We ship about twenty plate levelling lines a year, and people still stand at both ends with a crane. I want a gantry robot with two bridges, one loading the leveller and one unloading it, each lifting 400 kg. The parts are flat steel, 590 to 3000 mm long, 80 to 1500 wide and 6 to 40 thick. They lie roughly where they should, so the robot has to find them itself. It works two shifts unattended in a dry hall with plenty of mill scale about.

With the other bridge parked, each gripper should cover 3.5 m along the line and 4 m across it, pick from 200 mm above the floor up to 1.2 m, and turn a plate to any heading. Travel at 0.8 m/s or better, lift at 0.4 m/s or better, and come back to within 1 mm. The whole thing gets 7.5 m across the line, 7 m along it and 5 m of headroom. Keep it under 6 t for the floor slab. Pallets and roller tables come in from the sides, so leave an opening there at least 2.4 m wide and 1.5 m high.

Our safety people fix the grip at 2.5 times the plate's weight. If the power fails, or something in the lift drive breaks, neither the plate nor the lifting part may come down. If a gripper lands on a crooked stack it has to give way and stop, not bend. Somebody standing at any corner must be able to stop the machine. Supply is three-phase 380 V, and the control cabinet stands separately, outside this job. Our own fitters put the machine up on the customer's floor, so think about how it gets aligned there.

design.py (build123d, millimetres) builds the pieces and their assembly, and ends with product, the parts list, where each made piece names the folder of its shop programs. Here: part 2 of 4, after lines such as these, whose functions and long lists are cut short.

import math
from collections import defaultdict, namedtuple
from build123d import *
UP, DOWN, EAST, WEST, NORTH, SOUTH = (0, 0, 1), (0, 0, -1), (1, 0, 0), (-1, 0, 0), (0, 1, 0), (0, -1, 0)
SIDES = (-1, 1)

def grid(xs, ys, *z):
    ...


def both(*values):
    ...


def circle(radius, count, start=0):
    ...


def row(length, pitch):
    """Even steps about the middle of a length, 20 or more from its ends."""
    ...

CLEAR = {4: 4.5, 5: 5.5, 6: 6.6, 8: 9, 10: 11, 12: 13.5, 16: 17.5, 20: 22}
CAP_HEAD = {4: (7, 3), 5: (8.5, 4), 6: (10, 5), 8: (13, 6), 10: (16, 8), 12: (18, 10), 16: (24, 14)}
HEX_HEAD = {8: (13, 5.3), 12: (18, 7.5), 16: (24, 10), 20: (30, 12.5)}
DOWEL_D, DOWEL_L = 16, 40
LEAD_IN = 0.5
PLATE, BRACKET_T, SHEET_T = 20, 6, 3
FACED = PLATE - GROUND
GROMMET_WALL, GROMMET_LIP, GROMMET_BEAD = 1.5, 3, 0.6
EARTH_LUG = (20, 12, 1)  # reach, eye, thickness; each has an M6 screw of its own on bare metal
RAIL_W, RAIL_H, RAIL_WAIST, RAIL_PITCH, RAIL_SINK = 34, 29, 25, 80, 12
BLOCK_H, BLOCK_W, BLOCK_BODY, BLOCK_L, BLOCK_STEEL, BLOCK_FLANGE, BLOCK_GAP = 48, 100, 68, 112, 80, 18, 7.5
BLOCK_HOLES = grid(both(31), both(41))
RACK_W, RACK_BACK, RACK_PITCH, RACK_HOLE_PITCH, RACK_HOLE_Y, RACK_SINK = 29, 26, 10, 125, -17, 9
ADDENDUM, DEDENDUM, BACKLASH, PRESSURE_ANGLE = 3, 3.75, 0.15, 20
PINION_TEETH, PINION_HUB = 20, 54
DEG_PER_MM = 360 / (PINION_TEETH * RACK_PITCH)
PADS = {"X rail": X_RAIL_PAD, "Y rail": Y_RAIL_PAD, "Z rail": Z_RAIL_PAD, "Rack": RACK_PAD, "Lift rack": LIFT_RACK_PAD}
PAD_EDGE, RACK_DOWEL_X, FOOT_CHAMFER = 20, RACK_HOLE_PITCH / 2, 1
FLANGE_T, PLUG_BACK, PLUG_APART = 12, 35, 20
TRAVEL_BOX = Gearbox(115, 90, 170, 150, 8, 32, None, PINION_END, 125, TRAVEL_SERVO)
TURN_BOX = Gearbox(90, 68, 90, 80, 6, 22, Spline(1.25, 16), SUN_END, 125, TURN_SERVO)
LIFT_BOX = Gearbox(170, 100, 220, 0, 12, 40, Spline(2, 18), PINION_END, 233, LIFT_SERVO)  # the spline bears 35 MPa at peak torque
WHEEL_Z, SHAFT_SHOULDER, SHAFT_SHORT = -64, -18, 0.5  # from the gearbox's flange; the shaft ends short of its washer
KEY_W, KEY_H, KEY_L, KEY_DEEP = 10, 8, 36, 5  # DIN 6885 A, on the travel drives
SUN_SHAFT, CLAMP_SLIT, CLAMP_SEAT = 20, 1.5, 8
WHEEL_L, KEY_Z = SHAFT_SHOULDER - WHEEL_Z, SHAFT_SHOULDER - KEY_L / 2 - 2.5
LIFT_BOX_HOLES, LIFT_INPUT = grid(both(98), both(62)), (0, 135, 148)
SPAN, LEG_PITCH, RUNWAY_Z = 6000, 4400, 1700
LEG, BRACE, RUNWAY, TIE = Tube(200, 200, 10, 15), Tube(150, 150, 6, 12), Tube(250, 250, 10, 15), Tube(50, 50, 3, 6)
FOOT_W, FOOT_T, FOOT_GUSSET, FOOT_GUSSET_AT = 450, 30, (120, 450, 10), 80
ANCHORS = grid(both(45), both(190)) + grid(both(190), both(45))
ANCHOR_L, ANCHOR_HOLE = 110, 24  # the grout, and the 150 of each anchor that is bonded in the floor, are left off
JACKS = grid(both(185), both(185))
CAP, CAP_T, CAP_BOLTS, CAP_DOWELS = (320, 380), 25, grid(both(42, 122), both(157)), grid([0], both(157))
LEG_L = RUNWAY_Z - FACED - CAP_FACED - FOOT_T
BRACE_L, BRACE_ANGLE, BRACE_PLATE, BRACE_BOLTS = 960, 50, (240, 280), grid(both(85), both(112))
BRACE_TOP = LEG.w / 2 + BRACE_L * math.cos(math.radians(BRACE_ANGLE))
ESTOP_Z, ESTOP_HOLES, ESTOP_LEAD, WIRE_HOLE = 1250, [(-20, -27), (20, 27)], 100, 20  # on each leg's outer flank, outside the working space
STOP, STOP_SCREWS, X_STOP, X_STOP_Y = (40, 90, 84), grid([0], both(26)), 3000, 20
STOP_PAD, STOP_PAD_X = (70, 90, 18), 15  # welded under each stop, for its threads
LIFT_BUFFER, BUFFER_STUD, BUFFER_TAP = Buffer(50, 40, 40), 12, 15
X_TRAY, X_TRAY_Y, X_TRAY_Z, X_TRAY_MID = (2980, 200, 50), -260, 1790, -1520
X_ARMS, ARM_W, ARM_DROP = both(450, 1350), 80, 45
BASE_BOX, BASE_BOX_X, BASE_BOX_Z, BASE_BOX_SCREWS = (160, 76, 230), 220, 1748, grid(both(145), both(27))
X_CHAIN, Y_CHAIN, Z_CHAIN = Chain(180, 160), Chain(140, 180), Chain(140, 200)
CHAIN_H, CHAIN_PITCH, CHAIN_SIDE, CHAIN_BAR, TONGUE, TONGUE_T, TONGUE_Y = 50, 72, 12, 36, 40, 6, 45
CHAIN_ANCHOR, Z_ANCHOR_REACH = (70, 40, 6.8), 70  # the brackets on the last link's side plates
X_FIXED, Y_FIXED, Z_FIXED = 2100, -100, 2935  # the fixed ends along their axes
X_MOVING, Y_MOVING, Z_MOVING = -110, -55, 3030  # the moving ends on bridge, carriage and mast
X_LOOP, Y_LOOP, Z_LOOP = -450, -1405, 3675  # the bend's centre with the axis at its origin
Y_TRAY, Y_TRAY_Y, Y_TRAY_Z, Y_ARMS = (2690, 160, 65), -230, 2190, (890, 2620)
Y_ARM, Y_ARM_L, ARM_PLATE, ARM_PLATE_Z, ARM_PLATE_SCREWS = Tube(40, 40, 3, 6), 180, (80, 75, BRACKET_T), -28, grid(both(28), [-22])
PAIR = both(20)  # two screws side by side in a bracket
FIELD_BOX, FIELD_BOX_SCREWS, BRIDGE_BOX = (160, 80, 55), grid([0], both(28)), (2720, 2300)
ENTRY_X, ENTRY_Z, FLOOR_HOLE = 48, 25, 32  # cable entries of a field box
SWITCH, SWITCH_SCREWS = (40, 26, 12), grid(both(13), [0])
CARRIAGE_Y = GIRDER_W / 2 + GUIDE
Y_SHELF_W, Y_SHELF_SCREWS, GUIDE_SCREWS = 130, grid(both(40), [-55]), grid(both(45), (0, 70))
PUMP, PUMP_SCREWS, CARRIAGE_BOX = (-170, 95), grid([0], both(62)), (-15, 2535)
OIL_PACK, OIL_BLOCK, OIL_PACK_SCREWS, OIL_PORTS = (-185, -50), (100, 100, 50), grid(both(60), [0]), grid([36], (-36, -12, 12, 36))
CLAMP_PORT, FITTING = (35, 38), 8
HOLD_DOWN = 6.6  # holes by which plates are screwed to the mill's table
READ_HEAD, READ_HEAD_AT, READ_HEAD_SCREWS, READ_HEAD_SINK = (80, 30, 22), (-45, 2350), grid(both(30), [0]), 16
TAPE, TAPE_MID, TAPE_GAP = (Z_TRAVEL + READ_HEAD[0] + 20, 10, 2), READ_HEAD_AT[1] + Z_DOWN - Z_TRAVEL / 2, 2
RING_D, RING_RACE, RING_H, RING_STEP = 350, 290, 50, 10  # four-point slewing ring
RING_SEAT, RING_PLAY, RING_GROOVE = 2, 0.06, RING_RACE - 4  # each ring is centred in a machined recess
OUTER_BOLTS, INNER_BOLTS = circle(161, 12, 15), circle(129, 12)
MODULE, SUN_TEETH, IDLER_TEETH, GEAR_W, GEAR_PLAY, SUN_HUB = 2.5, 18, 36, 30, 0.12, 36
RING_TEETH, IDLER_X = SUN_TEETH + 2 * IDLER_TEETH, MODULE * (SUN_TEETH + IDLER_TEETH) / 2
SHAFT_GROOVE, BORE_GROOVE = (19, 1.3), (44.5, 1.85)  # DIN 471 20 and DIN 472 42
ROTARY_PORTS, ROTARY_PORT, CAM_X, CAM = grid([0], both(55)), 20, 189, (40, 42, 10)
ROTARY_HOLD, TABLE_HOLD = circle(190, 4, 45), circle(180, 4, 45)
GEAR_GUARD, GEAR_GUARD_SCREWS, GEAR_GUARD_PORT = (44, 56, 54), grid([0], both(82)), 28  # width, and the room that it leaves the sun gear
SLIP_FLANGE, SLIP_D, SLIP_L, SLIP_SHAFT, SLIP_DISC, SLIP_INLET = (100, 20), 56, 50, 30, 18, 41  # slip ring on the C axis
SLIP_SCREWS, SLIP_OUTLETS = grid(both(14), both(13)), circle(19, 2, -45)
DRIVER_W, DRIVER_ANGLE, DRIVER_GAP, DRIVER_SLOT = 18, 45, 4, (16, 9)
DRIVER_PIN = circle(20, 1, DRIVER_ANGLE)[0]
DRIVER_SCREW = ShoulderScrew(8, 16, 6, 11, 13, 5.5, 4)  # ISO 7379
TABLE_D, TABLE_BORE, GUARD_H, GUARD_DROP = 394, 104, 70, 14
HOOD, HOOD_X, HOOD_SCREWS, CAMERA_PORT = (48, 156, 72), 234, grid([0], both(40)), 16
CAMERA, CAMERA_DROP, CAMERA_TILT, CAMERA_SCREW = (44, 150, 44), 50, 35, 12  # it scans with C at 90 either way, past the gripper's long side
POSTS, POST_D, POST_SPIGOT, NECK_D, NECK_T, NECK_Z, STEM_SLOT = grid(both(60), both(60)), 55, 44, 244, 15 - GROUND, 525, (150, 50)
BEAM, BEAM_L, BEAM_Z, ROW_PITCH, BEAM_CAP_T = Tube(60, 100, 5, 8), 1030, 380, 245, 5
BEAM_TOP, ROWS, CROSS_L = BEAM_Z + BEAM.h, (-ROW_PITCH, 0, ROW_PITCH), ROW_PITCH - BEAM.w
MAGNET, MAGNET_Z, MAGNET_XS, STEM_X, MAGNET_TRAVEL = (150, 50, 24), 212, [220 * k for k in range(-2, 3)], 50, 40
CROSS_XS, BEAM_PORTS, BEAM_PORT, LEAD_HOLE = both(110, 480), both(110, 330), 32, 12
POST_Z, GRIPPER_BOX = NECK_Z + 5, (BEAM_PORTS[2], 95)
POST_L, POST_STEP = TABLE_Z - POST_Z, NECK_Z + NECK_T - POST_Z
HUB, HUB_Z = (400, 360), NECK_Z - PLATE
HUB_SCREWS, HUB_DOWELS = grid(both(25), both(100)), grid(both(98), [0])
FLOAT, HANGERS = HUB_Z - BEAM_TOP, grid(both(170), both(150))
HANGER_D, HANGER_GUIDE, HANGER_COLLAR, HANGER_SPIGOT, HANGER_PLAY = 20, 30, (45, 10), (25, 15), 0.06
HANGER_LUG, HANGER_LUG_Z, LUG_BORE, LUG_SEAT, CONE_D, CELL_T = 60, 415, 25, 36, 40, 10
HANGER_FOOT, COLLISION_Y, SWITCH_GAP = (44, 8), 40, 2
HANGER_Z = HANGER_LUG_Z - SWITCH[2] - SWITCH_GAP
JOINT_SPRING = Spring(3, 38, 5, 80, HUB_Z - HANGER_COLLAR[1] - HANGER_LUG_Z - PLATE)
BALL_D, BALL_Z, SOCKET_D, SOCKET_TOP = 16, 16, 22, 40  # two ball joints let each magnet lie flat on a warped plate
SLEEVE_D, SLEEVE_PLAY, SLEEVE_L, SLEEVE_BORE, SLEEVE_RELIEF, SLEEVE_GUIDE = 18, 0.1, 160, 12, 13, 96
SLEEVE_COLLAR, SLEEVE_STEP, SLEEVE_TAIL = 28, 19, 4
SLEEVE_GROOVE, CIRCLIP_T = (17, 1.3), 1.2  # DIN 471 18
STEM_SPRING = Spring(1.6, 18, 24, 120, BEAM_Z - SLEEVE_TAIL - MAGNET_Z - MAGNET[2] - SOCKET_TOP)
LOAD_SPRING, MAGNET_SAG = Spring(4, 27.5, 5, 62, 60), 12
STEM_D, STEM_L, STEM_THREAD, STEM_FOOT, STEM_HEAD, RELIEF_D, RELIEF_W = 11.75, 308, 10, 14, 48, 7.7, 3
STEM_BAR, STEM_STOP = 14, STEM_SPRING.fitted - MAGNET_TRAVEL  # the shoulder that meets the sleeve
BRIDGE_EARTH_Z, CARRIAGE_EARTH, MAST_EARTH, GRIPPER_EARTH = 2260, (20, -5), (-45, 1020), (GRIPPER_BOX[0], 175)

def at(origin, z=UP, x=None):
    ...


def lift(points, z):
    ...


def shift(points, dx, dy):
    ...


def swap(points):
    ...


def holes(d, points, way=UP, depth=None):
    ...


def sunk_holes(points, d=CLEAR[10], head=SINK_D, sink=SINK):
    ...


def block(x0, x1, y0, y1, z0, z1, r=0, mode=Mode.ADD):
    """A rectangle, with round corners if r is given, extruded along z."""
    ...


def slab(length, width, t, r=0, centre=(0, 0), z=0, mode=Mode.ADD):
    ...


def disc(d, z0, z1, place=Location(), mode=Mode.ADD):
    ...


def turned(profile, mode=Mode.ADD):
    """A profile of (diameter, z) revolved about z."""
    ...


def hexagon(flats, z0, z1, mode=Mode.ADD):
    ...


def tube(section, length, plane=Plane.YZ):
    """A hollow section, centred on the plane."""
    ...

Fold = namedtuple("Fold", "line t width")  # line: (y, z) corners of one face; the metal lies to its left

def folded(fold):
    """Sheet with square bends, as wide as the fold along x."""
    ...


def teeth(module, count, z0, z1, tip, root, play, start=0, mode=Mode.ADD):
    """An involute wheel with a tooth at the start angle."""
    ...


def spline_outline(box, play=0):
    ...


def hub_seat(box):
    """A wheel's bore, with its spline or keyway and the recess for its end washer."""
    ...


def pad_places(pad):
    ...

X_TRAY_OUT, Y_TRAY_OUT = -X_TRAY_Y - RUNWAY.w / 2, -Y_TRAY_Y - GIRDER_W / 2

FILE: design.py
GUARD_SIDE = [(GEAR_GUARD_SCREWS[1][1] + 12, 0), (GEAR_GUARD[1] / 2, 0), (GEAR_GUARD[1] / 2, -GEAR_GUARD[2])]
GEAR_GUARD_FOLD = Fold([*GUARD_SIDE, *[(-y, z) for y, z in GUARD_SIDE[::-1]]], SHEET_T, GEAR_GUARD[0])


def make_gear_guard():
    """It stands between the sun gear and the cables, and carries the slip ring."""
    with BuildPart() as piece:
        folded(GEAR_GUARD_FOLD)
        holes(GEAR_GUARD_PORT, ROTARY_PORTS)
        holes(CLEAR[6], GEAR_GUARD_SCREWS)
        holes(CLEAR[4], SLIP_SCREWS)
    return piece.part


def make_turntable():
    with BuildPart() as piece:
        disc(TABLE_D, 0, PLATE)
        disc(RING_RACE, PLATE - RING_SEAT, PLATE, mode=Mode.SUBTRACT)
        holes(TABLE_BORE, [(0, 0)])
        holes(CLEAR[10], INNER_BOLTS)
        holes(HOLD_DOWN, TABLE_HOLD)
    return piece.part


def make_driver_strip():
    """Between two posts; the flanks of its slot take the pin of the slip ring's rotor round."""
    with BuildPart() as piece:
        with BuildSketch():
            Rectangle(math.dist(POSTS[0], POSTS[3]), DRIVER_W, DRIVER_ANGLE)
            with Locations(DRIVER_PIN):
                SlotOverall(*[size + 2 * BRACKET_T for size in DRIVER_SLOT], DRIVER_ANGLE)
                SlotOverall(*DRIVER_SLOT, DRIVER_ANGLE, mode=Mode.SUBTRACT)
        extrude(amount=BRACKET_T)
        holes(POST_D, POSTS[::3])
    return piece.part


def make_guard_band():
    with BuildPart() as piece:
        disc(TABLE_D + 2 * SHEET_T, 0, GUARD_H)
        holes(TABLE_D, [(0, 0)])
    return piece.part


def make_home_flag():
    with BuildPart() as piece:
        slab(*CAM)
    return piece.part


POST_OUTSIDE = [(POST_SPIGOT - 2, 0), (POST_SPIGOT, 1), (POST_SPIGOT, POST_STEP), (POST_D, POST_STEP)]


def make_post():
    with BuildPart() as piece:
        turned([(0, 0), *POST_OUTSIDE, (POST_D, POST_L), (0, POST_L)])
    return piece.part


def make_neck_plate():
    with BuildPart() as piece:
        disc(NECK_D, 0, NECK_T)
        holes(POST_SPIGOT + 0.5, POSTS)
        slab(*STEM_SLOT, NECK_T, 15, mode=Mode.SUBTRACT)
        holes(12, HUB_SCREWS)
        holes(10, HUB_DOWELS)
    return piece.part


HOOD_FOLD = Fold([(HOOD[1] / 2, -HOOD[2]), (HOOD[1] / 2, 0), (-HOOD[1] / 2, 0), (-HOOD[1] / 2, -HOOD[2])], SHEET_T, HOOD[0])
CAMERA_PLACE = Location((0, 0, -CAMERA_DROP), (0, -CAMERA_TILT, 0))


def camera_screws(y):
    return [tuple((CAMERA_PLACE * Pos(x, y, 0)).position) for x in both(CAMERA_SCREW)]


def make_camera_hood():
    with BuildPart() as piece:
        folded(HOOD_FOLD)
        holes(CLEAR[6], HOOD_SCREWS)
        holes(CAMERA_PORT, [(0, 0)])
        holes(CLEAR[5], camera_screws(0), NORTH)
    return piece.part


def coil(spring):
    with BuildPart() as piece:
        disc(spring.outer, 0, spring.fitted)
        holes(spring.outer - 2 * spring.wire, [(0, 0)])
    return piece.part


def make_joint_spring():
    return coil(JOINT_SPRING)


# ======================================================================== grippers
STEM_XS = [x + dx for x in MAGNET_XS for dx in both(STEM_X)]


def make_gripper_beam():
    with BuildPart() as piece:
        tube(BEAM, BEAM_L)
        holes(SLEEVE_D, grid(STEM_XS, [0], -BEAM.h / 2), DOWN, BEAM.wall)
        holes(SLEEVE_COLLAR, grid(STEM_XS, [0], BEAM.h / 2), UP, BEAM.wall)
        holes(BEAM_PORT, grid(BEAM_PORTS, [0], -10), NORTH)
        holes(LEAD_HOLE, grid(MAGNET_XS, [0], -BEAM.h / 2), DOWN, BEAM.wall)
    return piece.part


def make_cross_tube():
    with BuildPart() as piece:
        tube(BEAM, CROSS_L)
        holes(HOLD_DOWN, [(0, 0, -BEAM.h / 2)], DOWN, BEAM.wall)  # vent
    return piece.part


def make_cable_tube():
    """The cross tube that leads the magnets' cables up into the field box."""
    x = GRIPPER_BOX[1] - ROW_PITCH / 2
    with BuildPart() as piece:
        tube(BEAM, CROSS_L)
        holes(FLOOR_HOLE, [(x, 0, BEAM.h / 2)], UP, BEAM.wall)
        holes(5, lift(shift(swap(FIELD_BOX_SCREWS), x, 0), BEAM.h / 2), UP, BEAM.wall)
        holes(6, [(GRIPPER_EARTH[1] - ROW_PITCH / 2, 0, BEAM.h / 2)], UP, BEAM.wall)
    return piece.part


def make_beam_cap():
    with BuildPart() as piece:
        slab(BEAM.w, BEAM.h, BEAM_CAP_T, BEAM.r)
    return piece.part


def make_hub_plate():
    with BuildPart() as piece:
        slab(*HUB, PLATE, 20)
        slab(*STEM_SLOT, PLATE, 15, mode=Mode.SUBTRACT)
        for x in both(HUB[0] / 2):
            slab(HUB[0] - 2 * (MAGNET_XS[3] - STEM_X) + STEM_SLOT[1], STEM_SLOT[1], PLATE, 15, (x, 0), mode=Mode.SUBTRACT)
        holes(HANGER_SPIGOT[0], HANGERS)
        holes(CLEAR[12], HUB_SCREWS)
        holes(10, HUB_DOWELS)
    return piece.part


HANGER_TOP, HANGER_STEP = HUB_Z - HANGER_Z, HANGER_LUG_Z + PLATE + FLOAT - HANGER_Z
HANGER_L, HANGER_NECK = HANGER_TOP + HANGER_SPIGOT[1], HANGER_TOP - HANGER_COLLAR[1]
HANGER_ROD = [(HANGER_D - 2, 0), (HANGER_D - HANGER_PLAY, 1), (HANGER_D - HANGER_PLAY, HANGER_STEP), (HANGER_GUIDE, HANGER_STEP + 8), (HANGER_GUIDE, HANGER_NECK)]
HANGER_HEAD = [(HANGER_SPIGOT[0] - 2, HANGER_L), (HANGER_SPIGOT[0] - HANGER_PLAY, HANGER_L - 1), (HANGER_SPIGOT[0] - HANGER_PLAY, HANGER_TOP)]


def make_hanger():
    with BuildPart() as piece:
        turned([(0, 0), *HANGER_ROD, (HANGER_COLLAR[0], HANGER_NECK), (HANGER_COLLAR[0], HANGER_TOP), *HANGER_HEAD[::-1], (0, HANGER_L)])
        holes(12, [(0, 0)], DOWN, 25)
    return piece.part


def make_hanger_foot():
    """It carries the load cell, and its toe is what the collision switch sees."""
    width, t = HANGER_FOOT
    with BuildPart() as piece:
        block(-width / 2, width / 2, -width / 2, COLLISION_Y + SWITCH[1] / 2, 0, t, 8)
        holes(CLEAR[12], [(0, 0)])
    return piece.part


def make_hanger_lug():
    """Drawn seat up; it lies in the corner between a cross tube and an outer beam."""
    with BuildPart() as piece:
        block(-HANGER_LUG / 2, HANGER_LUG / 2, -HANGER_LUG / 2, ROW_PITCH - BEAM.w / 2 - HANGERS[3][1], 0, PLATE)
        with Locations((0, 0, PLATE)):
            CounterSinkHole(LUG_BORE / 2, LUG_SEAT / 2, counter_sink_angle=90)
        holes(4, shift(SWITCH_SCREWS, 0, COLLISION_Y))
    return piece.part


CONE_RIM, CONE_TIP = HANGER_LUG_Z - HANGER_Z - CELL_T - (CONE_D - LUG_SEAT) / 2, LUG_BORE + 1
CONE_H = CONE_RIM + (CONE_D - CONE_TIP) / 2


def make_seat_cone():
    with BuildPart() as piece:
        turned([(HANGER_D, 0), (CONE_D, 0), (CONE_D, CONE_RIM), (CONE_TIP, CONE_H), (HANGER_D + 2 * LEAD_IN, CONE_H), (HANGER_D, CONE_H - LEAD_IN)])
    return piece.part


SLEEVE_RUN, SLEEVE_STOP, COLLAR_Z, COLLAR_TOP = SLEEVE_D - SLEEVE_PLAY, BEAM.wall + MAGNET_SAG, BEAM.wall + LOAD_SPRING.fitted, BEAM.h + MAGNET_SAG
SLEEVE_OUTSIDE = [(SLEEVE_RUN - 0.6, -SLEEVE_TAIL), (SLEEVE_RUN, 0.3 - SLEEVE_TAIL), (SLEEVE_RUN, SLEEVE_STOP), (SLEEVE_STEP, SLEEVE_STOP), (SLEEVE_STEP, COLLAR_Z),
                  (SLEEVE_COLLAR - SLEEVE_PLAY, COLLAR_Z), (SLEEVE_COLLAR - SLEEVE_PLAY, COLLAR_TOP)]
SLEEVE_CLIP = (-CIRCLIP_T, SLEEVE_GROOVE[1] - CIRCLIP_T)


def make_guide_sleeve():
    """z = 0 is the beam's underside."""
    bore = [(SLEEVE_RELIEF, SLEEVE_L), (SLEEVE_RELIEF, SLEEVE_GUIDE), (SLEEVE_BORE, SLEEVE_GUIDE), (SLEEVE_BORE, LEAD_IN - SLEEVE_TAIL), (SLEEVE_BORE + 2 * LEAD_IN, -SLEEVE_TAIL)]
    low, high = SLEEVE_CLIP
    with BuildPart() as piece:
        turned([*SLEEVE_OUTSIDE, (SLEEVE_D, COLLAR_TOP), (SLEEVE_D, SLEEVE_L), *bore])
        turned([(SLEEVE_GROOVE[0], low), (SLEEVE_D, low), (SLEEVE_D, high), (SLEEVE_GROOVE[0], high)], Mode.SUBTRACT)
    return piece.part


def stem_end(length, d):
    """A threaded end with its relief, from the tip inward."""
    return [(STEM_THREAD - 2, 0), (STEM_THREAD, 1), (STEM_THREAD, length - RELIEF_W), (RELIEF_D, length - RELIEF_W), (RELIEF_D, length), (d - 0.7, length), (d, length + 0.35)]


def make_stem():
    foot = [(d, z - STEM_FOOT) for d, z in stem_end(STEM_FOOT, STEM_BAR)]
    head = [(d, STEM_L - z) for d, z in stem_end(STEM_HEAD, STEM_D)[::-1]]
    with BuildPart() as piece:
        turned([(0, -STEM_FOOT), *foot, (STEM_BAR, STEM_STOP), (STEM_D, STEM_STOP), *head, (0, STEM_L)])
        holes(4, [(0, 0, 10)], EAST)  # for a tommy bar
    return piece.part


def make_stem_spring():
    return coil(STEM_SPRING)


def make_load_spring():
    return coil(LOAD_SPRING)


# ======================================================================== bought: guides and racks
def rail_bar(length, play=0, mode=Mode.ADD):
    w, n, h = RAIL_W / 2 + play, RAIL_WAIST / 2 + play, RAIL_H
    side = [(w - FOOT_CHAMFER, -play), (w, FOOT_CHAMFER), (w, 0.45 * h), (n, 0.58 * h), (n, 0.68 * h), (w, 0.8 * h), (w, 0.95 * h + play), (w - 0.05 * h, h + play)]
    with BuildSketch(Plane.YZ) as section:
        Polygon(*side, *[(-y, z) for y, z in side[::-1]], align=None)
    extrude(section.sketch, length / 2, both=True, mode=mode)


def make_rail(length):
    with BuildPart() as piece:
        rail_bar(length)
        sunk_holes(grid(row(length, RAIL_PITCH), [0], RAIL_H), CLEAR[8], 14, RAIL_SINK)
    return piece.part


def make_guide_block():
    with BuildPart() as piece:
        slab(BLOCK_STEEL, BLOCK_W, BLOCK_FLANGE, z=BLOCK_H - BLOCK_FLANGE)
        chamfer(piece.edges().filter_by(Axis.X).group_by(Axis.Z)[-1], 0.5)
        slab(BLOCK_STEEL, BLOCK_BODY, BLOCK_H - BLOCK_GAP, z=BLOCK_GAP)
        slab(BLOCK_L, BLOCK_BODY - 2, BLOCK_H - BLOCK_GAP - 2, z=BLOCK_GAP)  # end caps with their seals and scrapers
        disc(8, -BLOCK_L / 2 - 6, BLOCK_L / 2 + 6, at((0, 0, 38), EAST))  # grease ports
        rail_bar(BLOCK_L, 0.05, Mode.SUBTRACT)
        holes(10, BLOCK_HOLES)
    return piece.part


CLAMP_L = 150


def make_rail_clamp():
    with BuildPart() as piece:
        slab(CLAMP_L, BLOCK_W - 2, BLOCK_H - BLOCK_GAP, 6, z=BLOCK_GAP)
        for y in both(CLAMP_PORT[0]):  # two oil ports, of which one is plugged
            disc(10, 0, FITTING, at((CLAMP_L / 2, y, CLAMP_PORT[1]), EAST))
        rail_bar(CLAMP_L, 0.15, Mode.SUBTRACT)
        holes(10, lift(BLOCK_HOLES, BLOCK_H), UP, BLOCK_FLANGE + 2)
    return piece.part


def make_rack(length, dowels=()):
    """Pitch line on y = 0, teeth toward +y; butted 1 m lengths are drawn as one"""
    slope, half = math.tan(math.radians(PRESSURE_ANGLE)), RACK_PITCH / 4
    tooth = [(-half - DEDENDUM * slope, -DEDENDUM), (-half + ADDENDUM * slope, ADDENDUM), (half - ADDENDUM * slope, ADDENDUM), (half + DEDENDUM * slope, -DEDENDUM)]
    crest = [((k + 0.5) * RACK_PITCH - length / 2 + x, y) for k in range(length // RACK_PITCH) for x, y in tooth]
    outline = Face(Wire.make_polygon([(-length / 2, -RACK_BACK), (length / 2, -RACK_BACK), (length / 2, -DEDENDUM), *crest[::-1], (-length / 2, -DEDENDUM)]))
    with BuildPart() as piece:
        extrude(outline, RACK_W, dir=UP, clean=False)
        chamfer(piece.edges().filter_by(Axis.X).group_by(Axis.Y)[0].sort_by(Axis.Z)[0], FOOT_CHAMFER)
        sunk_holes(grid(row(length, RACK_HOLE_PITCH), [RACK_HOLE_Y], RACK_W), CLEAR[8], 15, RACK_SINK)
        if dowels:
            holes(8, grid(dowels, [RACK_HOLE_Y]))
    return piece.part


def make_pinion(box):
    with BuildPart() as piece:
        teeth(RACK_PITCH / math.pi, PINION_TEETH, 0, RACK_W, ADDENDUM, DEDENDUM, BACKLASH)
        disc(PINION_HUB, RACK_W, WHEEL_L)
        hub_seat(box)
    return piece.part


# ======================================================================== bought: drives, each with its flange on z = 0 and its shaft toward -z
def servo_holes(servo):
    return circle(servo.circle / 2, 4, 45)


def servo_plug(servo, side):
    """The mouth of the power (-1) or encoder (1) plug, and the way it faces."""
    if servo.plug:
        return at((servo.flange / 2 + servo.plug, side * PLUG_APART, servo.length - PLUG_BACK), EAST)
    return at((side * PLUG_APART, 0, servo.length + 25))


def rotor_profile(servo, play=0):
    """Shaft, magnet drum, brake disc and encoder stub."""
    shaft, drum, top = servo.shaft + 2 * play, servo.flange * 0.55 + 2 * play, servo.length
    return [(0, -servo.reach), (shaft, -servo.reach), (shaft, 25 - play), (drum, 25 - play), (drum, top - 75 + play), (shaft, top - 75 + play), (shaft, top - 55 - play),
            (drum, top - 55 - play), (drum, top - 48 + play), (10 + 2 * play, top - 48 + play), (10 + 2 * play, top - 15 + play), (0, top - 15 + play)]


def make_servo_case(servo):
    with BuildPart() as piece:
        slab(servo.flange, servo.flange, servo.length, 8)
        chamfer(piece.edges().group_by(Axis.Z)[-1], 4)
        relief = servo.flange - servo.circle / math.sqrt(2) + 2.4 * servo.screw
        for corner in grid(both(servo.flange / 2), both(servo.flange / 2)):
            slab(relief, relief, servo.length, servo.screw, corner, FLANGE_T, Mode.SUBTRACT)
        disc(servo.pilot - 0.04, -4, 0)
        for side, d in ((-1, 26), (1, 20)):  # keyed M23 and M17 plugs on their sockets
            disc(d, -32, 0, servo_plug(servo, side))
        holes(CLEAR[servo.screw], servo_holes(servo), UP, FLANGE_T)
        turned(rotor_profile(servo, 0.04), Mode.SUBTRACT)
    return piece.part


def make_servo_rotor(servo):
    with BuildPart() as piece:
        turned(rotor_profile(servo))
    return piece.part


def input_place(box):
    """The face that the servo is screwed to."""
    return at(LIFT_INPUT, NORTH, WEST) if box is LIFT_BOX else Pos(0, 0, box.length)


def shaft_end(box):
    return WHEEL_Z + box.end.recess + SHAFT_SHORT


def carrier_profile(box, play=0):
    """Output shaft and planet carrier; on the angle gearbox it runs on to the bevel stage."""
    neck, carrier = box.shaft + 8 + 2 * play, box.pilot - 6 + 2 * play
    end, top = shaft_end(box), LIFT_INPUT[2] - 11 if box is LIFT_BOX else 55
    return [(0, end), (box.shaft - 1, end), (box.shaft, end + LEAD_IN), (box.shaft, SHAFT_SHOULDER), (neck, SHAFT_SHOULDER), (neck, 20 - play),
            (carrier, 20 - play), (carrier, 50 + play), (neck, 50 + play), (neck, top + play), (0, top + play)]


def input_profile(box, play=0):
    """Clamping hub and sun shaft, from the servo's face."""
    hub, end = box.servo.shaft + 32 + 2 * play, -LIFT_INPUT[1] if box is LIFT_BOX else 31 - box.length
    return [(0, end - play), (SUN_SHAFT + 2 * play, end - play), (SUN_SHAFT + 2 * play, -box.servo.reach - 6 - play), (hub, -box.servo.reach - 6 - play), (hub, -10 + play), (0, -10 + play)]


def clamp_screw(box, y=CLAMP_SEAT):
    return box.servo.shaft / 2 + 6, y, -20

def gearbox_rooms(box):
    with BuildPart(mode=Mode.PRIVATE) as room:
        turned(input_profile(box, 0.04))
        disc(box.servo.shaft + 4, -10, 0)
        disc(box.servo.pilot, -5, 0)
        disc(CLEAR[10], 0, box.body, at(clamp_screw(box), NORTH))  # for the key to the clamp's screw
        for point in servo_holes(box.servo):
            disc(box.servo.screw, -2 * box.servo.screw, 0, Pos(*point))
    add(input_place(box) * room.part, mode=Mode.SUBTRACT)
    turned(carrier_profile(box, 0.04), Mode.SUBTRACT)


def make_gearbox_case(box):
    with BuildPart() as piece:
        turned([(0, -12), (box.pilot - 1, -12), (box.pilot - 0.04, -11.5), (box.pilot - 0.04, 0), (box.flange, 0), (box.flange, FLANGE_T), (0, FLANGE_T)])
        disc(box.body, FLANGE_T, box.length - 30)
        slab(box.servo.flange, box.servo.flange, 30, 8, z=box.length - 30)
        if box.flange > box.body:
            holes(CLEAR[box.screw], circle(box.circle / 2, 4), UP, FLANGE_T)
        else:
            holes(box.screw, circle(box.circle / 2, 4, 45), UP, 2 * box.screw)
        gearbox_rooms(box)
    return piece.part


GUIDE_TAPS = [(LIFT_BOX.body / 2, -x, CARRIAGE_Y - y) for x, y in GUIDE_SCREWS]


def make_angle_gearbox_case():
    box = LIFT_BOX
    with BuildPart() as piece:
        slab(box.body, box.body, box.body, 25, z=box.length - box.body)
        slab(box.flange, box.body - 10, FLANGE_T, 10)
        disc(140, FLANGE_T, box.length - box.body)
        disc(box.pilot - 0.04, -12, 0)
        disc(120, -LIFT_INPUT[1], -26, input_place(box))
        with Locations(input_place(box) * Pos(0, 0, -13)):
            Box(box.body, box.body, 26)
        disc(104, box.length - 6, box.length, mode=Mode.SUBTRACT)  # the bevel stage's bearing cover
        disc(84, box.length - 6, box.length + 3)
        disc(30, box.length - 25, box.length + 3, mode=Mode.SUBTRACT)
        holes(11, lift(circle(68, 8, 22.5), box.length), UP, 5)
        holes(CLEAR[box.screw], LIFT_BOX_HOLES, UP, FLANGE_T)
        holes(8, GUIDE_TAPS, EAST, 16)
        gearbox_rooms(box)
    return piece.part


def key_bar(box, mode=Mode.ADD):
    with BuildSketch(Plane.YZ.offset(box.shaft / 2 - KEY_DEEP)) as outline:
        with Locations((0, KEY_Z)):
            SlotOverall(KEY_L, KEY_W, 90)
    extrude(outline.sketch, KEY_H, mode=mode)


def make_gearbox_output(box):
    with BuildPart() as piece:
        turned(carrier_profile(box))
        if box.spline:
            with BuildSketch(Plane.XY.offset(WHEEL_Z)) as gaps:
                Circle(box.shaft)
                Polygon(*spline_outline(box, 0.03), align=None, mode=Mode.SUBTRACT)
            extrude(gaps.sketch, WHEEL_L, mode=Mode.SUBTRACT)
        else:
            key_bar(box, Mode.SUBTRACT)
        holes(box.end.d, [(0, 0, shaft_end(box))], DOWN, box.end.length)
        if box is not LIFT_BOX:
            disc(SUN_SHAFT + 0.2, 30, box.length, mode=Mode.SUBTRACT)
    return piece.part


def make_gearbox_input(box):
    with BuildPart() as piece:
        turned(input_profile(box))
        holes(box.servo.shaft, [(0, 0)], UP, box.servo.reach + 1)
        block(0, box.body, -CLAMP_SLIT / 2, CLAMP_SLIT / 2, -box.servo.reach - 1, 0, mode=Mode.SUBTRACT)
        holes(6, [clamp_screw(box)], NORTH)
        disc(CLEAR[6], -CLAMP_SEAT, 0, at(clamp_screw(box), NORTH), Mode.SUBTRACT)
        disc(CLEAR[10], 0, box.body, at(clamp_screw(box), NORTH), Mode.SUBTRACT)
    return piece.part


def make_key(box):
    with BuildPart() as piece:
        key_bar(box)
    return piece.part


def race(gap):
    """The ball track of the slewing ring; the balls are drawn as one ridge on the inner ring"""
    middle = -(RING_H + RING_STEP) / 2
    return [(RING_RACE + gap, middle - 8), (RING_RACE + 16 + gap, middle), (RING_RACE + gap, middle + 8)]


def make_slewing_outer_ring():
    with BuildPart() as piece:
        turned([(RING_RACE + RING_PLAY, -RING_H), *race(RING_PLAY), (RING_RACE + RING_PLAY, 0), (RING_D - RING_PLAY, 0), (RING_D - RING_PLAY, -RING_H)])
        holes(10, OUTER_BOLTS, UP, 20)
    return piece.part


def make_slewing_inner_ring():
    low = -RING_H - RING_STEP
    with BuildPart() as piece:
        turned([(0, low), (RING_RACE - RING_PLAY, low), *race(-RING_PLAY), (RING_RACE - RING_PLAY, -RING_STEP), (0, -RING_STEP)])
        teeth(MODULE, RING_TEETH, low, 0, 1.25 * MODULE, 0.9 * MODULE, -GEAR_PLAY, 180 / RING_TEETH, Mode.SUBTRACT)
        holes(10, lift(INNER_BOLTS, low), DOWN, 20)
    return piece.part


def make_ring(bore, outside, t):
    """Washers, bearing rings and load cells."""
    with BuildPart() as piece:
        disc(outside, 0, t)
        holes(bore, [(0, 0)])
    return piece.part


def make_shaft_circlip(groove):
    """DIN 471"""
    inner, band, lug, gap, eye = groove[0] / 2, 2.6, 4, 3.6, 2
    across = (gap + lug) / 2
    with BuildPart() as piece:
        with BuildSketch() as flat:
            with Locations((0, 0.2 * band)):
                Circle(inner + 0.8 * band)
            with Locations(*grid(both(across), [-0.6 * inner])):
                Rectangle(lug, inner + lug, align=(Align.CENTER, Align.MAX))
            Circle(inner + lug, mode=Mode.INTERSECT)
            Circle(inner, mode=Mode.SUBTRACT)
            Rectangle(gap, inner + 2 * lug, align=(Align.CENTER, Align.MAX), mode=Mode.SUBTRACT)
            fillet(flat.vertices(), 0.15 * band)
            with Locations(*grid(both(across), [-math.sqrt((inner + lug - eye) ** 2 - across ** 2)])):
                Circle(eye / 2, mode=Mode.SUBTRACT)
        extrude(flat.sketch, CIRCLIP_T)
    return piece.part


def make_bore_circlip():
    """DIN 472 42 x 1.75"""
    bore, outside, t = 36.5, BORE_GROOVE[0], 1.75
    with BuildPart() as piece:
        disc(outside, 0, t)
        holes(bore, [(0, 0)])
        block(0, outside, -bore / 10, bore / 10, 0, t, mode=Mode.SUBTRACT)
    return piece.part


# ======================================================================== bought: chains and electrics
def make_cable_chain(chain, fixed, moving, standing=False):
    """The bend turns about y at the origin; the fixed run (below) and the moving run, with its end tongue, lie toward +x."""
    def band(half, y0, y1, mode):
        r0, r1 = chain.r - half, chain.r + half
        with BuildSketch(Plane.XZ.offset(-y1)) as outline:
            with BuildLine():
                Polyline((0, -r1), (fixed, -r1), (fixed, -r0), (0, -r0))
                Polyline((0, r1), (moving, r1), (moving, r0), (0, r0))
                for r in (r0, r1):
                    CenterArc((0, 0), r, 90, 180)
            make_face()
        extrude(outline.sketch, y1 - y0, dir=SOUTH, mode=mode)

    def link(s):
        """The place at a distance s along the chain from its fixed end."""
        turn = min(max((s - fixed) / chain.r, 0), math.pi)
        return Rot(0, math.degrees(turn), 0) * Pos(fixed + turn * chain.r - s, 0, -chain.r)

    inner, count = chain.w / 2 - CHAIN_SIDE, round((fixed + moving + math.pi * chain.r) / CHAIN_PITCH)
    lanes = [(-inner, inner)] if chain is X_CHAIN else [(-inner, -22), (-18, 18), (22, inner)]
    joints = [link(k * CHAIN_PITCH) for k in range(1, count)]
    with BuildPart() as piece:
        band(CHAIN_H / 2, -chain.w / 2, chain.w / 2, Mode.ADD)
        for y0, y1 in lanes:
            band(CHAIN_H / 2 - TONGUE_T, y0, y1, Mode.SUBTRACT)
        z = chain.r + (CHAIN_H / 2 - TONGUE_T if standing else -CHAIN_H / 2)
        block(moving, moving + TONGUE, -chain.w / 2, chain.w / 2, z, z + TONGUE_T)
        holes(CLEAR[6], grid([moving + TONGUE / 2], both(TONGUE_Y), z), UP, TONGUE_T)
        with Locations(*joints):  # the windows between the cross bars
            Box(CHAIN_PITCH - CHAIN_BAR, 2 * inner, 2 * CHAIN_H, mode=Mode.SUBTRACT)
        with Locations(*[place * Pos(0, y, 0) for place in joints for y in both(chain.w / 2)]):  # the seams between the side plates
            Box(3, 6, 2 * CHAIN_H, mode=Mode.SUBTRACT)
    return piece.part


def make_tray_chain_anchor():
    with BuildPart() as piece:
        slab(*CHAIN_ANCHOR, 12)
        holes(5, grid(PAIR, [0]))
    return piece.part


def make_z_chain_anchor():
    """From the chain's fixed end along x, on the guide's face z = 0."""
    half, end = Z_CHAIN.w / 2 + 0.2, Z_ANCHOR_REACH + TONGUE
    with BuildPart() as piece:
        block(Z_ANCHOR_REACH, end, -half, half, 0, TONGUE_T)
        with BuildSketch(*[Plane.XZ.offset(y) for y in both(half + SHEET_T / 2)]) as cheeks:
            Polygon((-TONGUE, 0), (end, 0), (end, TONGUE_T), (-20, CHAIN_ANCHOR[1]), (-TONGUE, CHAIN_ANCHOR[1]), align=None)
        extrude(cheeks.sketch, SHEET_T / 2, both=True)
        holes(CLEAR[6], grid([end - TONGUE / 2], both(TONGUE_Y)))
    return piece.part


def x_loop(gantry):
    return X_LOOP + gantry.y / 2


def y_loop(gantry):
    return Y_LOOP + gantry.carriage / 2


def make_x_chain(gantry):
    return make_cable_chain(X_CHAIN, X_FIXED - x_loop(gantry), gantry.y + X_MOVING - x_loop(gantry))


def make_y_chain(gantry):
    return make_cable_chain(Y_CHAIN, Y_FIXED - y_loop(gantry), gantry.carriage + Y_MOVING - y_loop(gantry))


def make_z_chain():
    return make_cable_chain(Z_CHAIN, Z_LOOP - Z_FIXED, Z_LOOP - Z_MOVING, standing=True)


def make_magnet():
    length, width, height = MAGNET
    with BuildPart() as piece:
        slab(length, width, height, 5)
        for x in both(length / 4 - 2):  # the potted seam round each pole
            slab(62, 40, 1, 4, (x, 0), mode=Mode.SUBTRACT)
            slab(54, 32, 1, 2, (x, 0))
        hexagon(13, height, height + 12)  # cable gland
        holes(STEM_THREAD, grid(both(STEM_X), [0], height), UP, STEM_FOOT + 3)
    return piece.part


def make_ball_stud():
    with BuildPart() as piece:
        disc(STEM_THREAD, -STEM_FOOT, 0)
        hexagon(17, 0, 5)
        disc(9, 5, BALL_Z)
        with Locations((0, 0, BALL_Z)):
            Sphere(BALL_D / 2)
    return piece.part


def make_ball_socket():
    with BuildPart() as piece:
        disc(SOCKET_D, BALL_Z - 4.5, SOCKET_TOP - 12)
        hexagon(19, SOCKET_TOP - 12, SOCKET_TOP)
        with Locations((0, 0, BALL_Z)):
            Sphere(BALL_D / 2 + 0.02, mode=Mode.SUBTRACT)
        holes(STEM_THREAD, [(0, 0, SOCKET_TOP)], UP, STEM_FOOT + 1)
    return piece.part


def make_slip_ring_stator():
    with BuildPart() as piece:
        disc(SLIP_FLANGE[0], -SLIP_FLANGE[1], 0)
        disc(SLIP_D, -SLIP_L, 0)
        for y in both(SLIP_INLET):  # cable glands
            disc(18, 0, FITTING, Pos(0, y))
        holes(SLIP_SHAFT, [(0, 0, -SLIP_L)], DOWN, SLIP_SHAFT)
        holes(4, SLIP_SCREWS, UP, 10)
    return piece.part


def make_slip_ring_rotor():
    face = -SLIP_L - SLIP_DISC
    with BuildPart() as piece:
        disc(SLIP_SHAFT - 0.08, face, SLIP_SHAFT - SLIP_L - 0.04)
        disc(SLIP_D, face, -SLIP_L - 0.04)
        holes(DRIVER_SCREW.thread, [(*DRIVER_PIN, face)], DOWN, SLIP_DISC - 2)
    return piece.part


def make_grommet(hole, wall):
    """Its lip lies on the wall's face z = 0, and its bead snaps out behind the wall."""
    bore, lip, bead = hole - 2 * GROMMET_WALL, hole + 2 * GROMMET_LIP, hole + 2 * GROMMET_BEAD
    with BuildPart() as piece:
        turned([(bore, GROMMET_WALL), (bore, -wall - 2), (hole - 1, -wall - 2), (bead, -wall), (hole, -wall), (hole, 0), (lip, 0), (lip, GROMMET_WALL)])
    return piece.part


def make_edge_trim(length, width, wall, r):
    """Pushed on round a window, over both faces of a wall that ends at z = 0."""
    with BuildPart() as piece:
        slab(length, width, wall, r, z=-wall)
        for z, lip in ((0, GROMMET_LIP), (-wall - GROMMET_WALL, GROMMET_BEAD)):
            slab(length + 2 * lip, width + 2 * lip, GROMMET_WALL, r + lip, z=z)
        slab(length - 2 * GROMMET_WALL, width - 2 * GROMMET_WALL, 3 * wall, r - GROMMET_WALL, z=-2 * wall, mode=Mode.SUBTRACT)
    return piece.part


def make_port_bush():
    bore, lip = ROTARY_PORT - 2 * GROMMET_WALL, ROTARY_PORT + 2 * GROMMET_LIP
    with BuildPart() as piece:
        turned([(bore, -GROMMET_WALL), (lip, -GROMMET_WALL), (lip, 0), (ROTARY_PORT, 0), (ROTARY_PORT, PLATE - 1), (ROTARY_PORT - 1, PLATE), (bore, PLATE)])
    return piece.part


def make_earth_lug():
    reach, eye, t = EARTH_LUG
    with BuildPart() as piece:
        disc(eye, 0, t)
        block(0, reach, -eye / 4, eye / 4, 0, t)
        block(reach / 2, reach, -eye / 4, eye / 4, t, eye / 2)
        holes(6.4, [(0, 0)])
    return piece.part


def make_sensor():
    with BuildPart() as piece:
        slab(*SWITCH, 2)
        sunk_holes(lift(SWITCH_SCREWS, SWITCH[2]), CLEAR[4], 8, 4)
    return piece.part


def make_read_head():
    with BuildPart() as piece:
        slab(*READ_HEAD, 3)
        sunk_holes(lift(READ_HEAD_SCREWS, READ_HEAD[2]), CLEAR[5], 10, READ_HEAD_SINK)
    return piece.part


def make_encoder_tape():
    with BuildPart() as piece:
        slab(*TAPE)
    return piece.part


def make_field_box():
    length, width, height = FIELD_BOX
    with BuildPart() as piece:
        slab(length, width, height, 6)
        slab(length - 6, width - 6, height, 3, z=3, mode=Mode.SUBTRACT)
        for x in both(ENTRY_X):  # a terminal row and a remote I/O module
            slab(48, 30, 40, 0, (x, -15), 3)
        for d, place in (*((WIRE_HOLE, at((x, width / 2, ENTRY_Z), NORTH)) for x in both(ENTRY_X)), (30, at((length / 2, -15, ENTRY_Z), EAST))):
            disc(d + 6, 0, 10, place)  # glands; their rubber inserts and blind plugs are left off
            disc(d, -3, 10, place, Mode.SUBTRACT)
        holes(FLOOR_HOLE, [(0, 0)])
        holes(CLEAR[5], FIELD_BOX_SCREWS)
    return piece.part


def make_field_box_lid():
    """Its four captive screws and its seal are left off"""
    length, width, height = FIELD_BOX
    with BuildPart() as piece:
        slab(length, width, 8, 6, z=height)
        chamfer(piece.edges().group_by(Axis.Z)[-1], 2)
        holes(7, grid(both(length / 2 - 9), both(width / 2 - 9), height + 8), UP, 2)
    return piece.part


def make_connector_box():
    """Two keyed heavy-duty sockets for the cabinet's leads face +x; the glands toward the chain are left off"""
    length, width, height = BASE_BOX
    with BuildPart() as piece:
        slab(length, width, height, 8)
        slab(2 * length, width, 4, 8)
        for z in (65, 165):
            block(0, length / 2 + 30, -20, 20, z - 46, z + 46)
            block(length / 2 + 8, length / 2 + 30, -17, 17, z - 42, z + 42, mode=Mode.SUBTRACT)
        holes(CLEAR[6], BASE_BOX_SCREWS)
    return piece.part


def make_camera():
    with BuildPart() as piece:
        Box(*CAMERA)
        fillet(piece.edges().filter_by(Axis.Y), 6)
        holes(24, grid([0], (-50, 0, 50), -CAMERA[2] / 2), DOWN, 3)  # two lenses and the projector
        holes(5, grid(both(CAMERA_SCREW), both(CAMERA[1] / 2), 0), NORTH, 10)
    return piece.part


def make_grease_pump():
    with BuildPart() as piece:
        turned([(0, 0), (100, 0), (100, 55), (90, 58), (90, 125), (70, 140), (0, 140)])
        slab(40, 150, BRACKET_T, 10)
        holes(CLEAR[8], PUMP_SCREWS)
    return piece.part


def make_oil_pack():
    """Tank and valve block, with the pump's motor and the accumulator on top."""
    length, width, height = OIL_BLOCK
    with BuildPart() as piece:
        slab(length + 40, width, BRACKET_T, 6)
        slab(*OIL_BLOCK, 4)
        disc(58, height, 120, Pos(-18, -18))
        disc(36, height, 105, Pos(-28, 30))
        for port in OIL_PORTS:  # two hose fittings, and the plugs for supply and control
            disc(14, height, height + FITTING, Pos(*port))
        holes(CLEAR[8], OIL_PACK_SCREWS)
    return piece.part


def make_estop_base():
    with BuildPart() as piece:
        slab(68, 68, 27, 5)
        slab(63, 63, 27, 3, z=2.5, mode=Mode.SUBTRACT)
        slab(28, 36, 20, z=2.5)  # two NC contact blocks
        holes(CLEAR[4], ESTOP_HOLES)
        holes(20.4, [(0, 34, 13.5)], NORTH, 3)
    return piece.part


def make_estop_lid():
    with BuildPart() as piece:
        slab(68, 68, 26, 5, z=27)
        fillet(piece.edges().group_by(Axis.Z)[-1], 2)
        slab(63, 63, 23.5, 3, z=27, mode=Mode.SUBTRACT)
        disc(29.5, 53, 64)
        holes(18.2, [(0, 0, 64)], UP, 11)
    return piece.part


def make_estop_head():
    with BuildPart() as piece:
        disc(40, 73, 92)
        fillet(piece.edges().group_by(Axis.Z)[-1], 9)
        disc(18, 58, 73)
    return piece.part


# ======================================================================== bought: fasteners
def make_buffer(buffer):
    with BuildPart() as piece:
        turned([(0, -BUFFER_STUD), (10, -BUFFER_STUD), (10, 0), (buffer.d, 0), (buffer.d, buffer.length - 8), (buffer.tip, buffer.length), (0, buffer.length)])
    return piece.part


def make_cap_screw(d, length):
    head, key = CAP_HEAD[d]
    with BuildPart() as piece:
        turned([(0, -length), (d, -length), (d, 0), (head, 0), (head, d), (0, d)])
        hexagon(key, 0.45 * d, d, Mode.SUBTRACT)
    return piece.part


def make_driver_pin():
    """A shoulder screw; its shoulder seats on z = 0."""
    d, length, thread, reach, head, head_h, key = DRIVER_SCREW
    top = length + head_h
    with BuildPart() as piece:
        turned([(0, -reach), (thread, -reach), (thread, 0), (d, 0), (d, length), (head, length), (head, top), (0, top)])
        hexagon(key, top - 0.6 * head_h, top, Mode.SUBTRACT)
    return piece.part


def make_hex_bolt(d, length):
    with BuildPart() as piece:
        disc(d, -length, 0)
        hexagon(HEX_HEAD[d][0], 0, HEX_HEAD[d][1])
    return piece.part


def make_nut(d, flats, height, collar=0):
    with BuildPart() as piece:
        hexagon(flats, 0, height)
        if collar:
            disc(flats - 1, height, height + collar)
        holes(d, [(0, 0)])
    return piece.part


def make_dowel(d):
    with BuildPart() as piece:
        disc(d, 0, DOWEL_L)
        chamfer(piece.edges().filter_by(GeomType.CIRCLE), d / 10)
    return piece.part


def make_anchor():
    with BuildPart() as piece:
        disc(20, -ANCHOR_L, 0)
    return piece.part


# ======================================================================== where each copy goes, and in which order
PLACES, BODIES = defaultdict(list), defaultdict(list, frame=[])
JOINS, JOINTS, STOPS, COUPLES, DRIVES, SPRINGS, TOOLS, CARRIES, CABLES, MOUNTED = ([] for _ in range(10))


class Stage:
    """A stretch of the assembly: its coordinates, the body that its copies move with, and its steps."""

    def __init__(self, place, body, steps=None):
        self.place, self.body, self.steps = place, body, [] if steps is None else steps

    def on(self, place=Location(), body=None):
        return Stage(self.place * place, body or self.body, self.steps)

    def bench(self, place=Location(), body=None):
        return Stage(self.place * place, body or self.body)

    def point(self, *p):
        return [round(v, 3) for v in (self.place * Pos(*p)).position]

    def way(self, v):
        return [round(c, 6) for c in (self.place * Pos(*v)).position - self.place.position]

    def copy(self, piece, place=Location(), body=None):
        PLACES[piece].append(self.place * place)
        name = f"{piece}-{len(PLACES[piece])}"
        BODIES[body or self.body].append(name)
        return name

    def step(self, names, way=UP, travel=60):
        self.steps.append({"put": list(names), "from": self.way(way), "travel": travel})

    def put(self, piece, place=Location(), way=UP, travel=60, body=None, **joins):
        name = self.copy(piece, place, body)
        self.step([name], way, travel)
        JOINS.extend([name, other, how] for how, others in joins.items() for other in others)
        return name

    def put_all(self, piece, places, way=UP, travel=60, body=None):
        names = [self.copy(piece, place, body) for place in places]
        self.step(names, way, travel)
        return names

    def screws(self, d, length, points, way=UP, kind="Screw", run_up=2):
        return self.put_all(f"{kind} M{d}x{length}", [at(p, way) for p in points], way, length + run_up)

    def take(self, group, way=UP, travel=100):
        name = group.steps[0]["put"][0].lstrip("@") + " group"
        self.steps.append({"group": name, "steps": group.steps})
        self.step(["@" + name], way, travel)

    def joint(self, name, kind, on, moves, axis, point=(0, 0, 0), **more):
        JOINTS.append({"name": name, "type": kind, "on": on, "moves": moves, "at": self.point(*point), "axis": self.way(axis), **more})


def fit_switch(stage, place, piece="Inductive switch"):
    seat = stage.on(place)
    seat.put(piece, travel=20)
    seat.screws(4, 16, lift(SWITCH_SCREWS, SWITCH[2] - 4))


def fit_field_box(stage, place, grommet_in=None):
    seat = stage.on(place)
    seat.put("Field box")
    seat.screws(5, 8, lift(FIELD_BOX_SCREWS, 3))
    if grommet_in:
        seat.put("Box grommet", Pos(0, 0, 3), snap=[grommet_in])
    seat.put("Field box lid", travel=20)
    return seat


def fit_pads(stage, name, beam):
    """The stage lies on the tube's face, on the line of screws."""
    pad, bed = PADS[name], stage.copy(f"{name} bed")
    stage.steps.append({"put": [bed], "in_place": "poured"})
    lengths = stage.put_all(f"{name} pad", [Pos(x, 0, pad.bed) for x in pad_places(pad)], travel=20)
    JOINS.extend([[bed, beam, "glue"], *[[length, bed, "glue"] for length in lengths]])


def fit_rail(stage, piece, length, screw=40):
    rail = stage.put(piece)
    stage.screws(8, screw, grid(row(length, RAIL_PITCH), [0], RAIL_H - RAIL_SINK))
    return rail


def fit_rack(stage, piece, length):
    stage.rack = stage.put(piece)
    stage.screws(8, 40, grid(row(length, RACK_HOLE_PITCH), [RACK_HOLE_Y], RACK_W - RACK_SINK))
    return stage


def fit_stop(stage, piece):
    stage = stage.on(Pos(0, 0, STOP_PAD[2]))
    stop = stage.put(piece)
    stage.screws(16, 100, lift(STOP_SCREWS, STOP[2]))
    return stop


def fit_earth(stage, place):
    """Gives the mouth of the lug's barrel."""
    seat = stage.on(place)
    seat.put("Earth lug", travel=20)
    seat.screws(6, 10, [(0, 0, EARTH_LUG[2])])
    return seat.on(at((EARTH_LUG[0], 0, EARTH_LUG[1] / 4), EAST))


def fit_tray(stage, axis, middle, hand, arms, anchor_x=None):
    """A tray welded to its arms, with the brackets of the chain's fixed end, screwed to a wall at y = 0."""
    out, width = (X_TRAY_OUT, X_TRAY[1]) if axis == "X" else (Y_TRAY_OUT, Y_TRAY[1])
    unit = stage.bench()
    tray = unit.on(at((middle, -out, 0), UP, (hand, 0, 0)))
    floor = tray.put(f"{axis} chain tray")
    for x in arms:
        if axis == "X":
            unit.put("X tray arm", at((x, 0, 0), UP, WEST), DOWN, weld=[floor])
        else:
            arm = unit.put("Y tray arm", at((x, -BRACKET_T - Y_ARM_L / 2, -Y_ARM.h / 2), UP, NORTH), DOWN, weld=[floor])
            unit.put("Arm plate", at((x, 0, ARM_PLATE_Z), SOUTH), NORTH, weld=[arm])
    for s in SIDES if anchor_x else ():
        wall = tray.on(at((anchor_x, s * (width / 2 - SHEET_T), SHEET_T + CHAIN_H / 2), (0, -s, 0)))
        wall.put(f"{axis} chain anchor")
        wall.screws(5, 8, grid(PAIR, [0], -SHEET_T), DOWN)
    stage.take(unit, SOUTH, 60)
    screws = grid(PAIR, [-ARM_DROP]) if axis == "X" else shift(ARM_PLATE_SCREWS, 0, ARM_PLATE_Z)
    stage.screws(8, 16, [(x + dx, -BRACKET_T, z) for x in arms for dx, z in screws], SOUTH)


def fit_chain(stage, piece, chain, moving, standing=False):
    # A chain is pinned to its anchors and rolls; both its runs keep some length over the axis' whole travel. The links' pins aren't drawn,
    # so here it keeps its shape and goes with its moving end
    stage.steps.append({"put": [stage.copy(piece)], "in_place": "threaded"})
    tongue = chain.r + (CHAIN_H / 2 - TONGUE_T) * (1 if standing else -1)
    stage.screws(6, 12, grid([moving + TONGUE / 2], both(TONGUE_Y), tongue), DOWN if standing else UP)


def fit_drive(stage, name, box, ratio, spin):
    """Gearbox with its pinion, then the servo. The stage lies on the gearbox's flange; spin turns the pinion into mesh."""
    size, wheel = {TRAVEL_BOX: ("Travel", "Pinion"), LIFT_BOX: ("Lift", "Lift pinion"), TURN_BOX: ("Turn", "Sun gear")}[box]
    shaft, rotor, face = f"{name} pinion", f"{name} rotor", input_place(box)
    unit = stage.bench()
    turning = unit.on(Rot(0, 0, spin), shaft)
    case, output, hub = unit.copy(f"{size} gearbox case"), turning.copy(f"{size} gearbox output"), unit.copy(f"{size} gearbox input", face, rotor)
    unit.step([case, output, hub])
    if not box.spline:
        turning.put("Key 10", way=EAST, travel=20)
    pinion, washer_z = turning.put(wheel, Pos(0, 0, WHEEL_Z), DOWN), WHEEL_Z + box.end.recess - box.end.t
    turning.put(f"End washer M{box.end.d}", Pos(0, 0, washer_z), DOWN, 20)
    turning.screws(box.end.d, box.end.length, [(0, 0, washer_z)], DOWN, "Bolt")
    stage.take(unit, UP, 80)
    if box is TURN_BOX:
        stage.screws(6, 30, lift(circle(box.circle / 2, 4, 45), -PLATE), DOWN)
    else:
        stage.screws(box.screw, 30, lift(LIFT_BOX_HOLES if box is LIFT_BOX else circle(box.circle / 2, 4), FLANGE_T))
    servo = stage.on(face)
    motor = [servo.copy(f"{size} servo case"), servo.copy(f"{size} servo rotor", body=rotor)]
    servo.step(motor, UP, 80)
    servo.screws(box.servo.screw, {6: 20, 8: 25, 12: 30}[box.servo.screw], lift(servo_holes(box.servo), FLANGE_T))
    servo.on(body=rotor).screws(6, 20, [clamp_screw(box)], NORTH, run_up=box.servo.flange / 2)
    JOINS.append([motor[1], hub, "clamp"])
    stage.joint(shaft, "hinge", stage.body, shaft, UP)
    servo.joint(rotor, "hinge", stage.body, rotor, UP)
    COUPLES.append({"follows": rotor, "drive": shaft, "ratio": ratio, "between": [hub, output], "unit": True})
    return motor, pinion, [servo.on(servo_plug(box.servo, side)) for side in SIDES]


def fit_rack_drive(stage, name, box, ratio, rack, joint, way):
    """way: where the pinion goes, seen from the rack, when the joint advances."""
    along = (rack.place.inverse() * stage.place).position.X
    square = Vector(stage.way(EAST)).get_signed_angle(Vector(rack.way(EAST)), Vector(stage.way(UP)))
    motor, pinion, plugs = fit_drive(stage, name, box, ratio, square - DEG_PER_MM * along)
    COUPLES.insert(0, {"follows": f"{name} pinion", "drive": joint, "ratio": -DEG_PER_MM * Vector(way).dot(Vector(rack.way(EAST))), "between": [pinion, rack.rack]})
    return motor, plugs


def cable(d, finish, *legs):
    """Legs are a stage and its corner points (x, y, z and perhaps a radius); the corners are rounded."""
    corners = [(stage.body, Vector(stage.point(*p[:3])), p[3] if len(p) > 3 else 3.5 * d) for stage, *points in legs for p in points]
    runs = [b[1] - a[1] for a, b in zip(corners, corners[1:])]
    wanted = [0, *(c[2] * math.tan(math.radians(a.get_angle(b) / 2)) for c, a, b in zip(corners[1:], runs, runs[1:])), 0]
    through = [(*corners[0][:2], runs[0])]
    for k in range(1, len(corners) - 1):
        body, point, _ = corners[k]
        back = wanted[k] * min(1, runs[k - 1].length / (wanted[k - 1] + wanted[k] + 1e-9), runs[k].length / (wanted[k] + wanted[k + 1] + 1e-9))
        through += [(body, point - runs[k - 1].normalized() * back, runs[k - 1]), (body, point + runs[k].normalized() * back, runs[k])]
    through.append((*corners[-1][:2], runs[-1]))
    through = [p for p, q in zip(through, through[1:]) if (p[1] - q[1]).length > 1] + through[-1:]
    CABLES.append({"d": d, "finish": finish, "through": [[body, [round(v, 2) for v in p], [round(v, 4) for v in way.normalized()]] for body, p, way in through]})


POWER, SIGNAL, EARTH, GREASE, OIL = "black rubber", "dark grey plastic", "green plastic", "grey plastic", "black plastic"
BUNDLE = circle(10.5, 10) + circle(4.5, 5)  # fifteen leads side by side in one hole


def build_leg(site, outward):
    """outward: the turn from the brace's side to the flank that faces away from the machine."""
    leg, site.flank = site.bench(), site.on(Rot(0, 0, outward))
    foot = leg.put("Foot plate")
    post = leg.put("Leg tube", Pos(0, 0, FOOT_T), weld=[foot])
    for turn in range(0, 360, 90):
        for y in both(FOOT_GUSSET_AT):
            leg.on(Rot(0, 0, turn)).put("Foot gusset", at((LEG.w / 2, y + FOOT_GUSSET[2] / 2, FOOT_T), SOUTH), EAST, weld=[foot, post])
    cap = leg.put("Leg cap", Pos(0, 0, FOOT_T + LEG_L), weld=[post])
    top = Pos(BRACE_TOP, 0, RUNWAY_Z - 2 * PLATE)
    brace = leg.put("Knee brace", top * Rot(0, -BRACE_ANGLE, 0) * at((-BRACE_L / 2, 0, 0), SOUTH), EAST, weld=[post])
    leg.put("Brace plate", top, weld=[brace])
    leg.on(Rot(0, 0, outward)).put("Leg grommet", at((LEG.w / 2, 0, ESTOP_Z + ESTOP_LEAD), EAST), EAST, snap=[post])
    anchors = site.put_all("Anchor", [Pos(*p, ANCHOR_L) for p in ANCHORS])
    site.take(leg, UP, ANCHOR_L + 20)
    for p in ANCHORS:
        site.put("Anchor washer", Pos(*p, FOOT_T), UP, FOOT_GUSSET[1])
        site.put("Anchor nut", Pos(*p, FOOT_T + 3), UP, FOOT_GUSSET[1])
    site.screws(16, 40, lift(JACKS, 40), kind="Bolt")
    for p in CAP_DOWELS:
        site.put("Dowel 16", Pos(*p, RUNWAY_Z - FACED - DOWEL_L / 2 - 3), press=[cap])
    MOUNTED.extend([foot, *anchors])
    button = site.flank.on(at((LEG.w / 2, 0, ESTOP_Z), EAST))
    button.put("Emergency stop base")
    button.screws(4, 10, lift(ESTOP_HOLES, 2.5), run_up=30)
    name = f"stop button {len(PLACES['Emergency stop base'])}"
    lid, head = button.copy("Emergency stop lid"), button.copy("Emergency stop head", body=name)
    button.step([lid, head])
    button.joint(name, "slide", "frame", name, DOWN, (0, 0, 60), range=[0, 5])
    return site
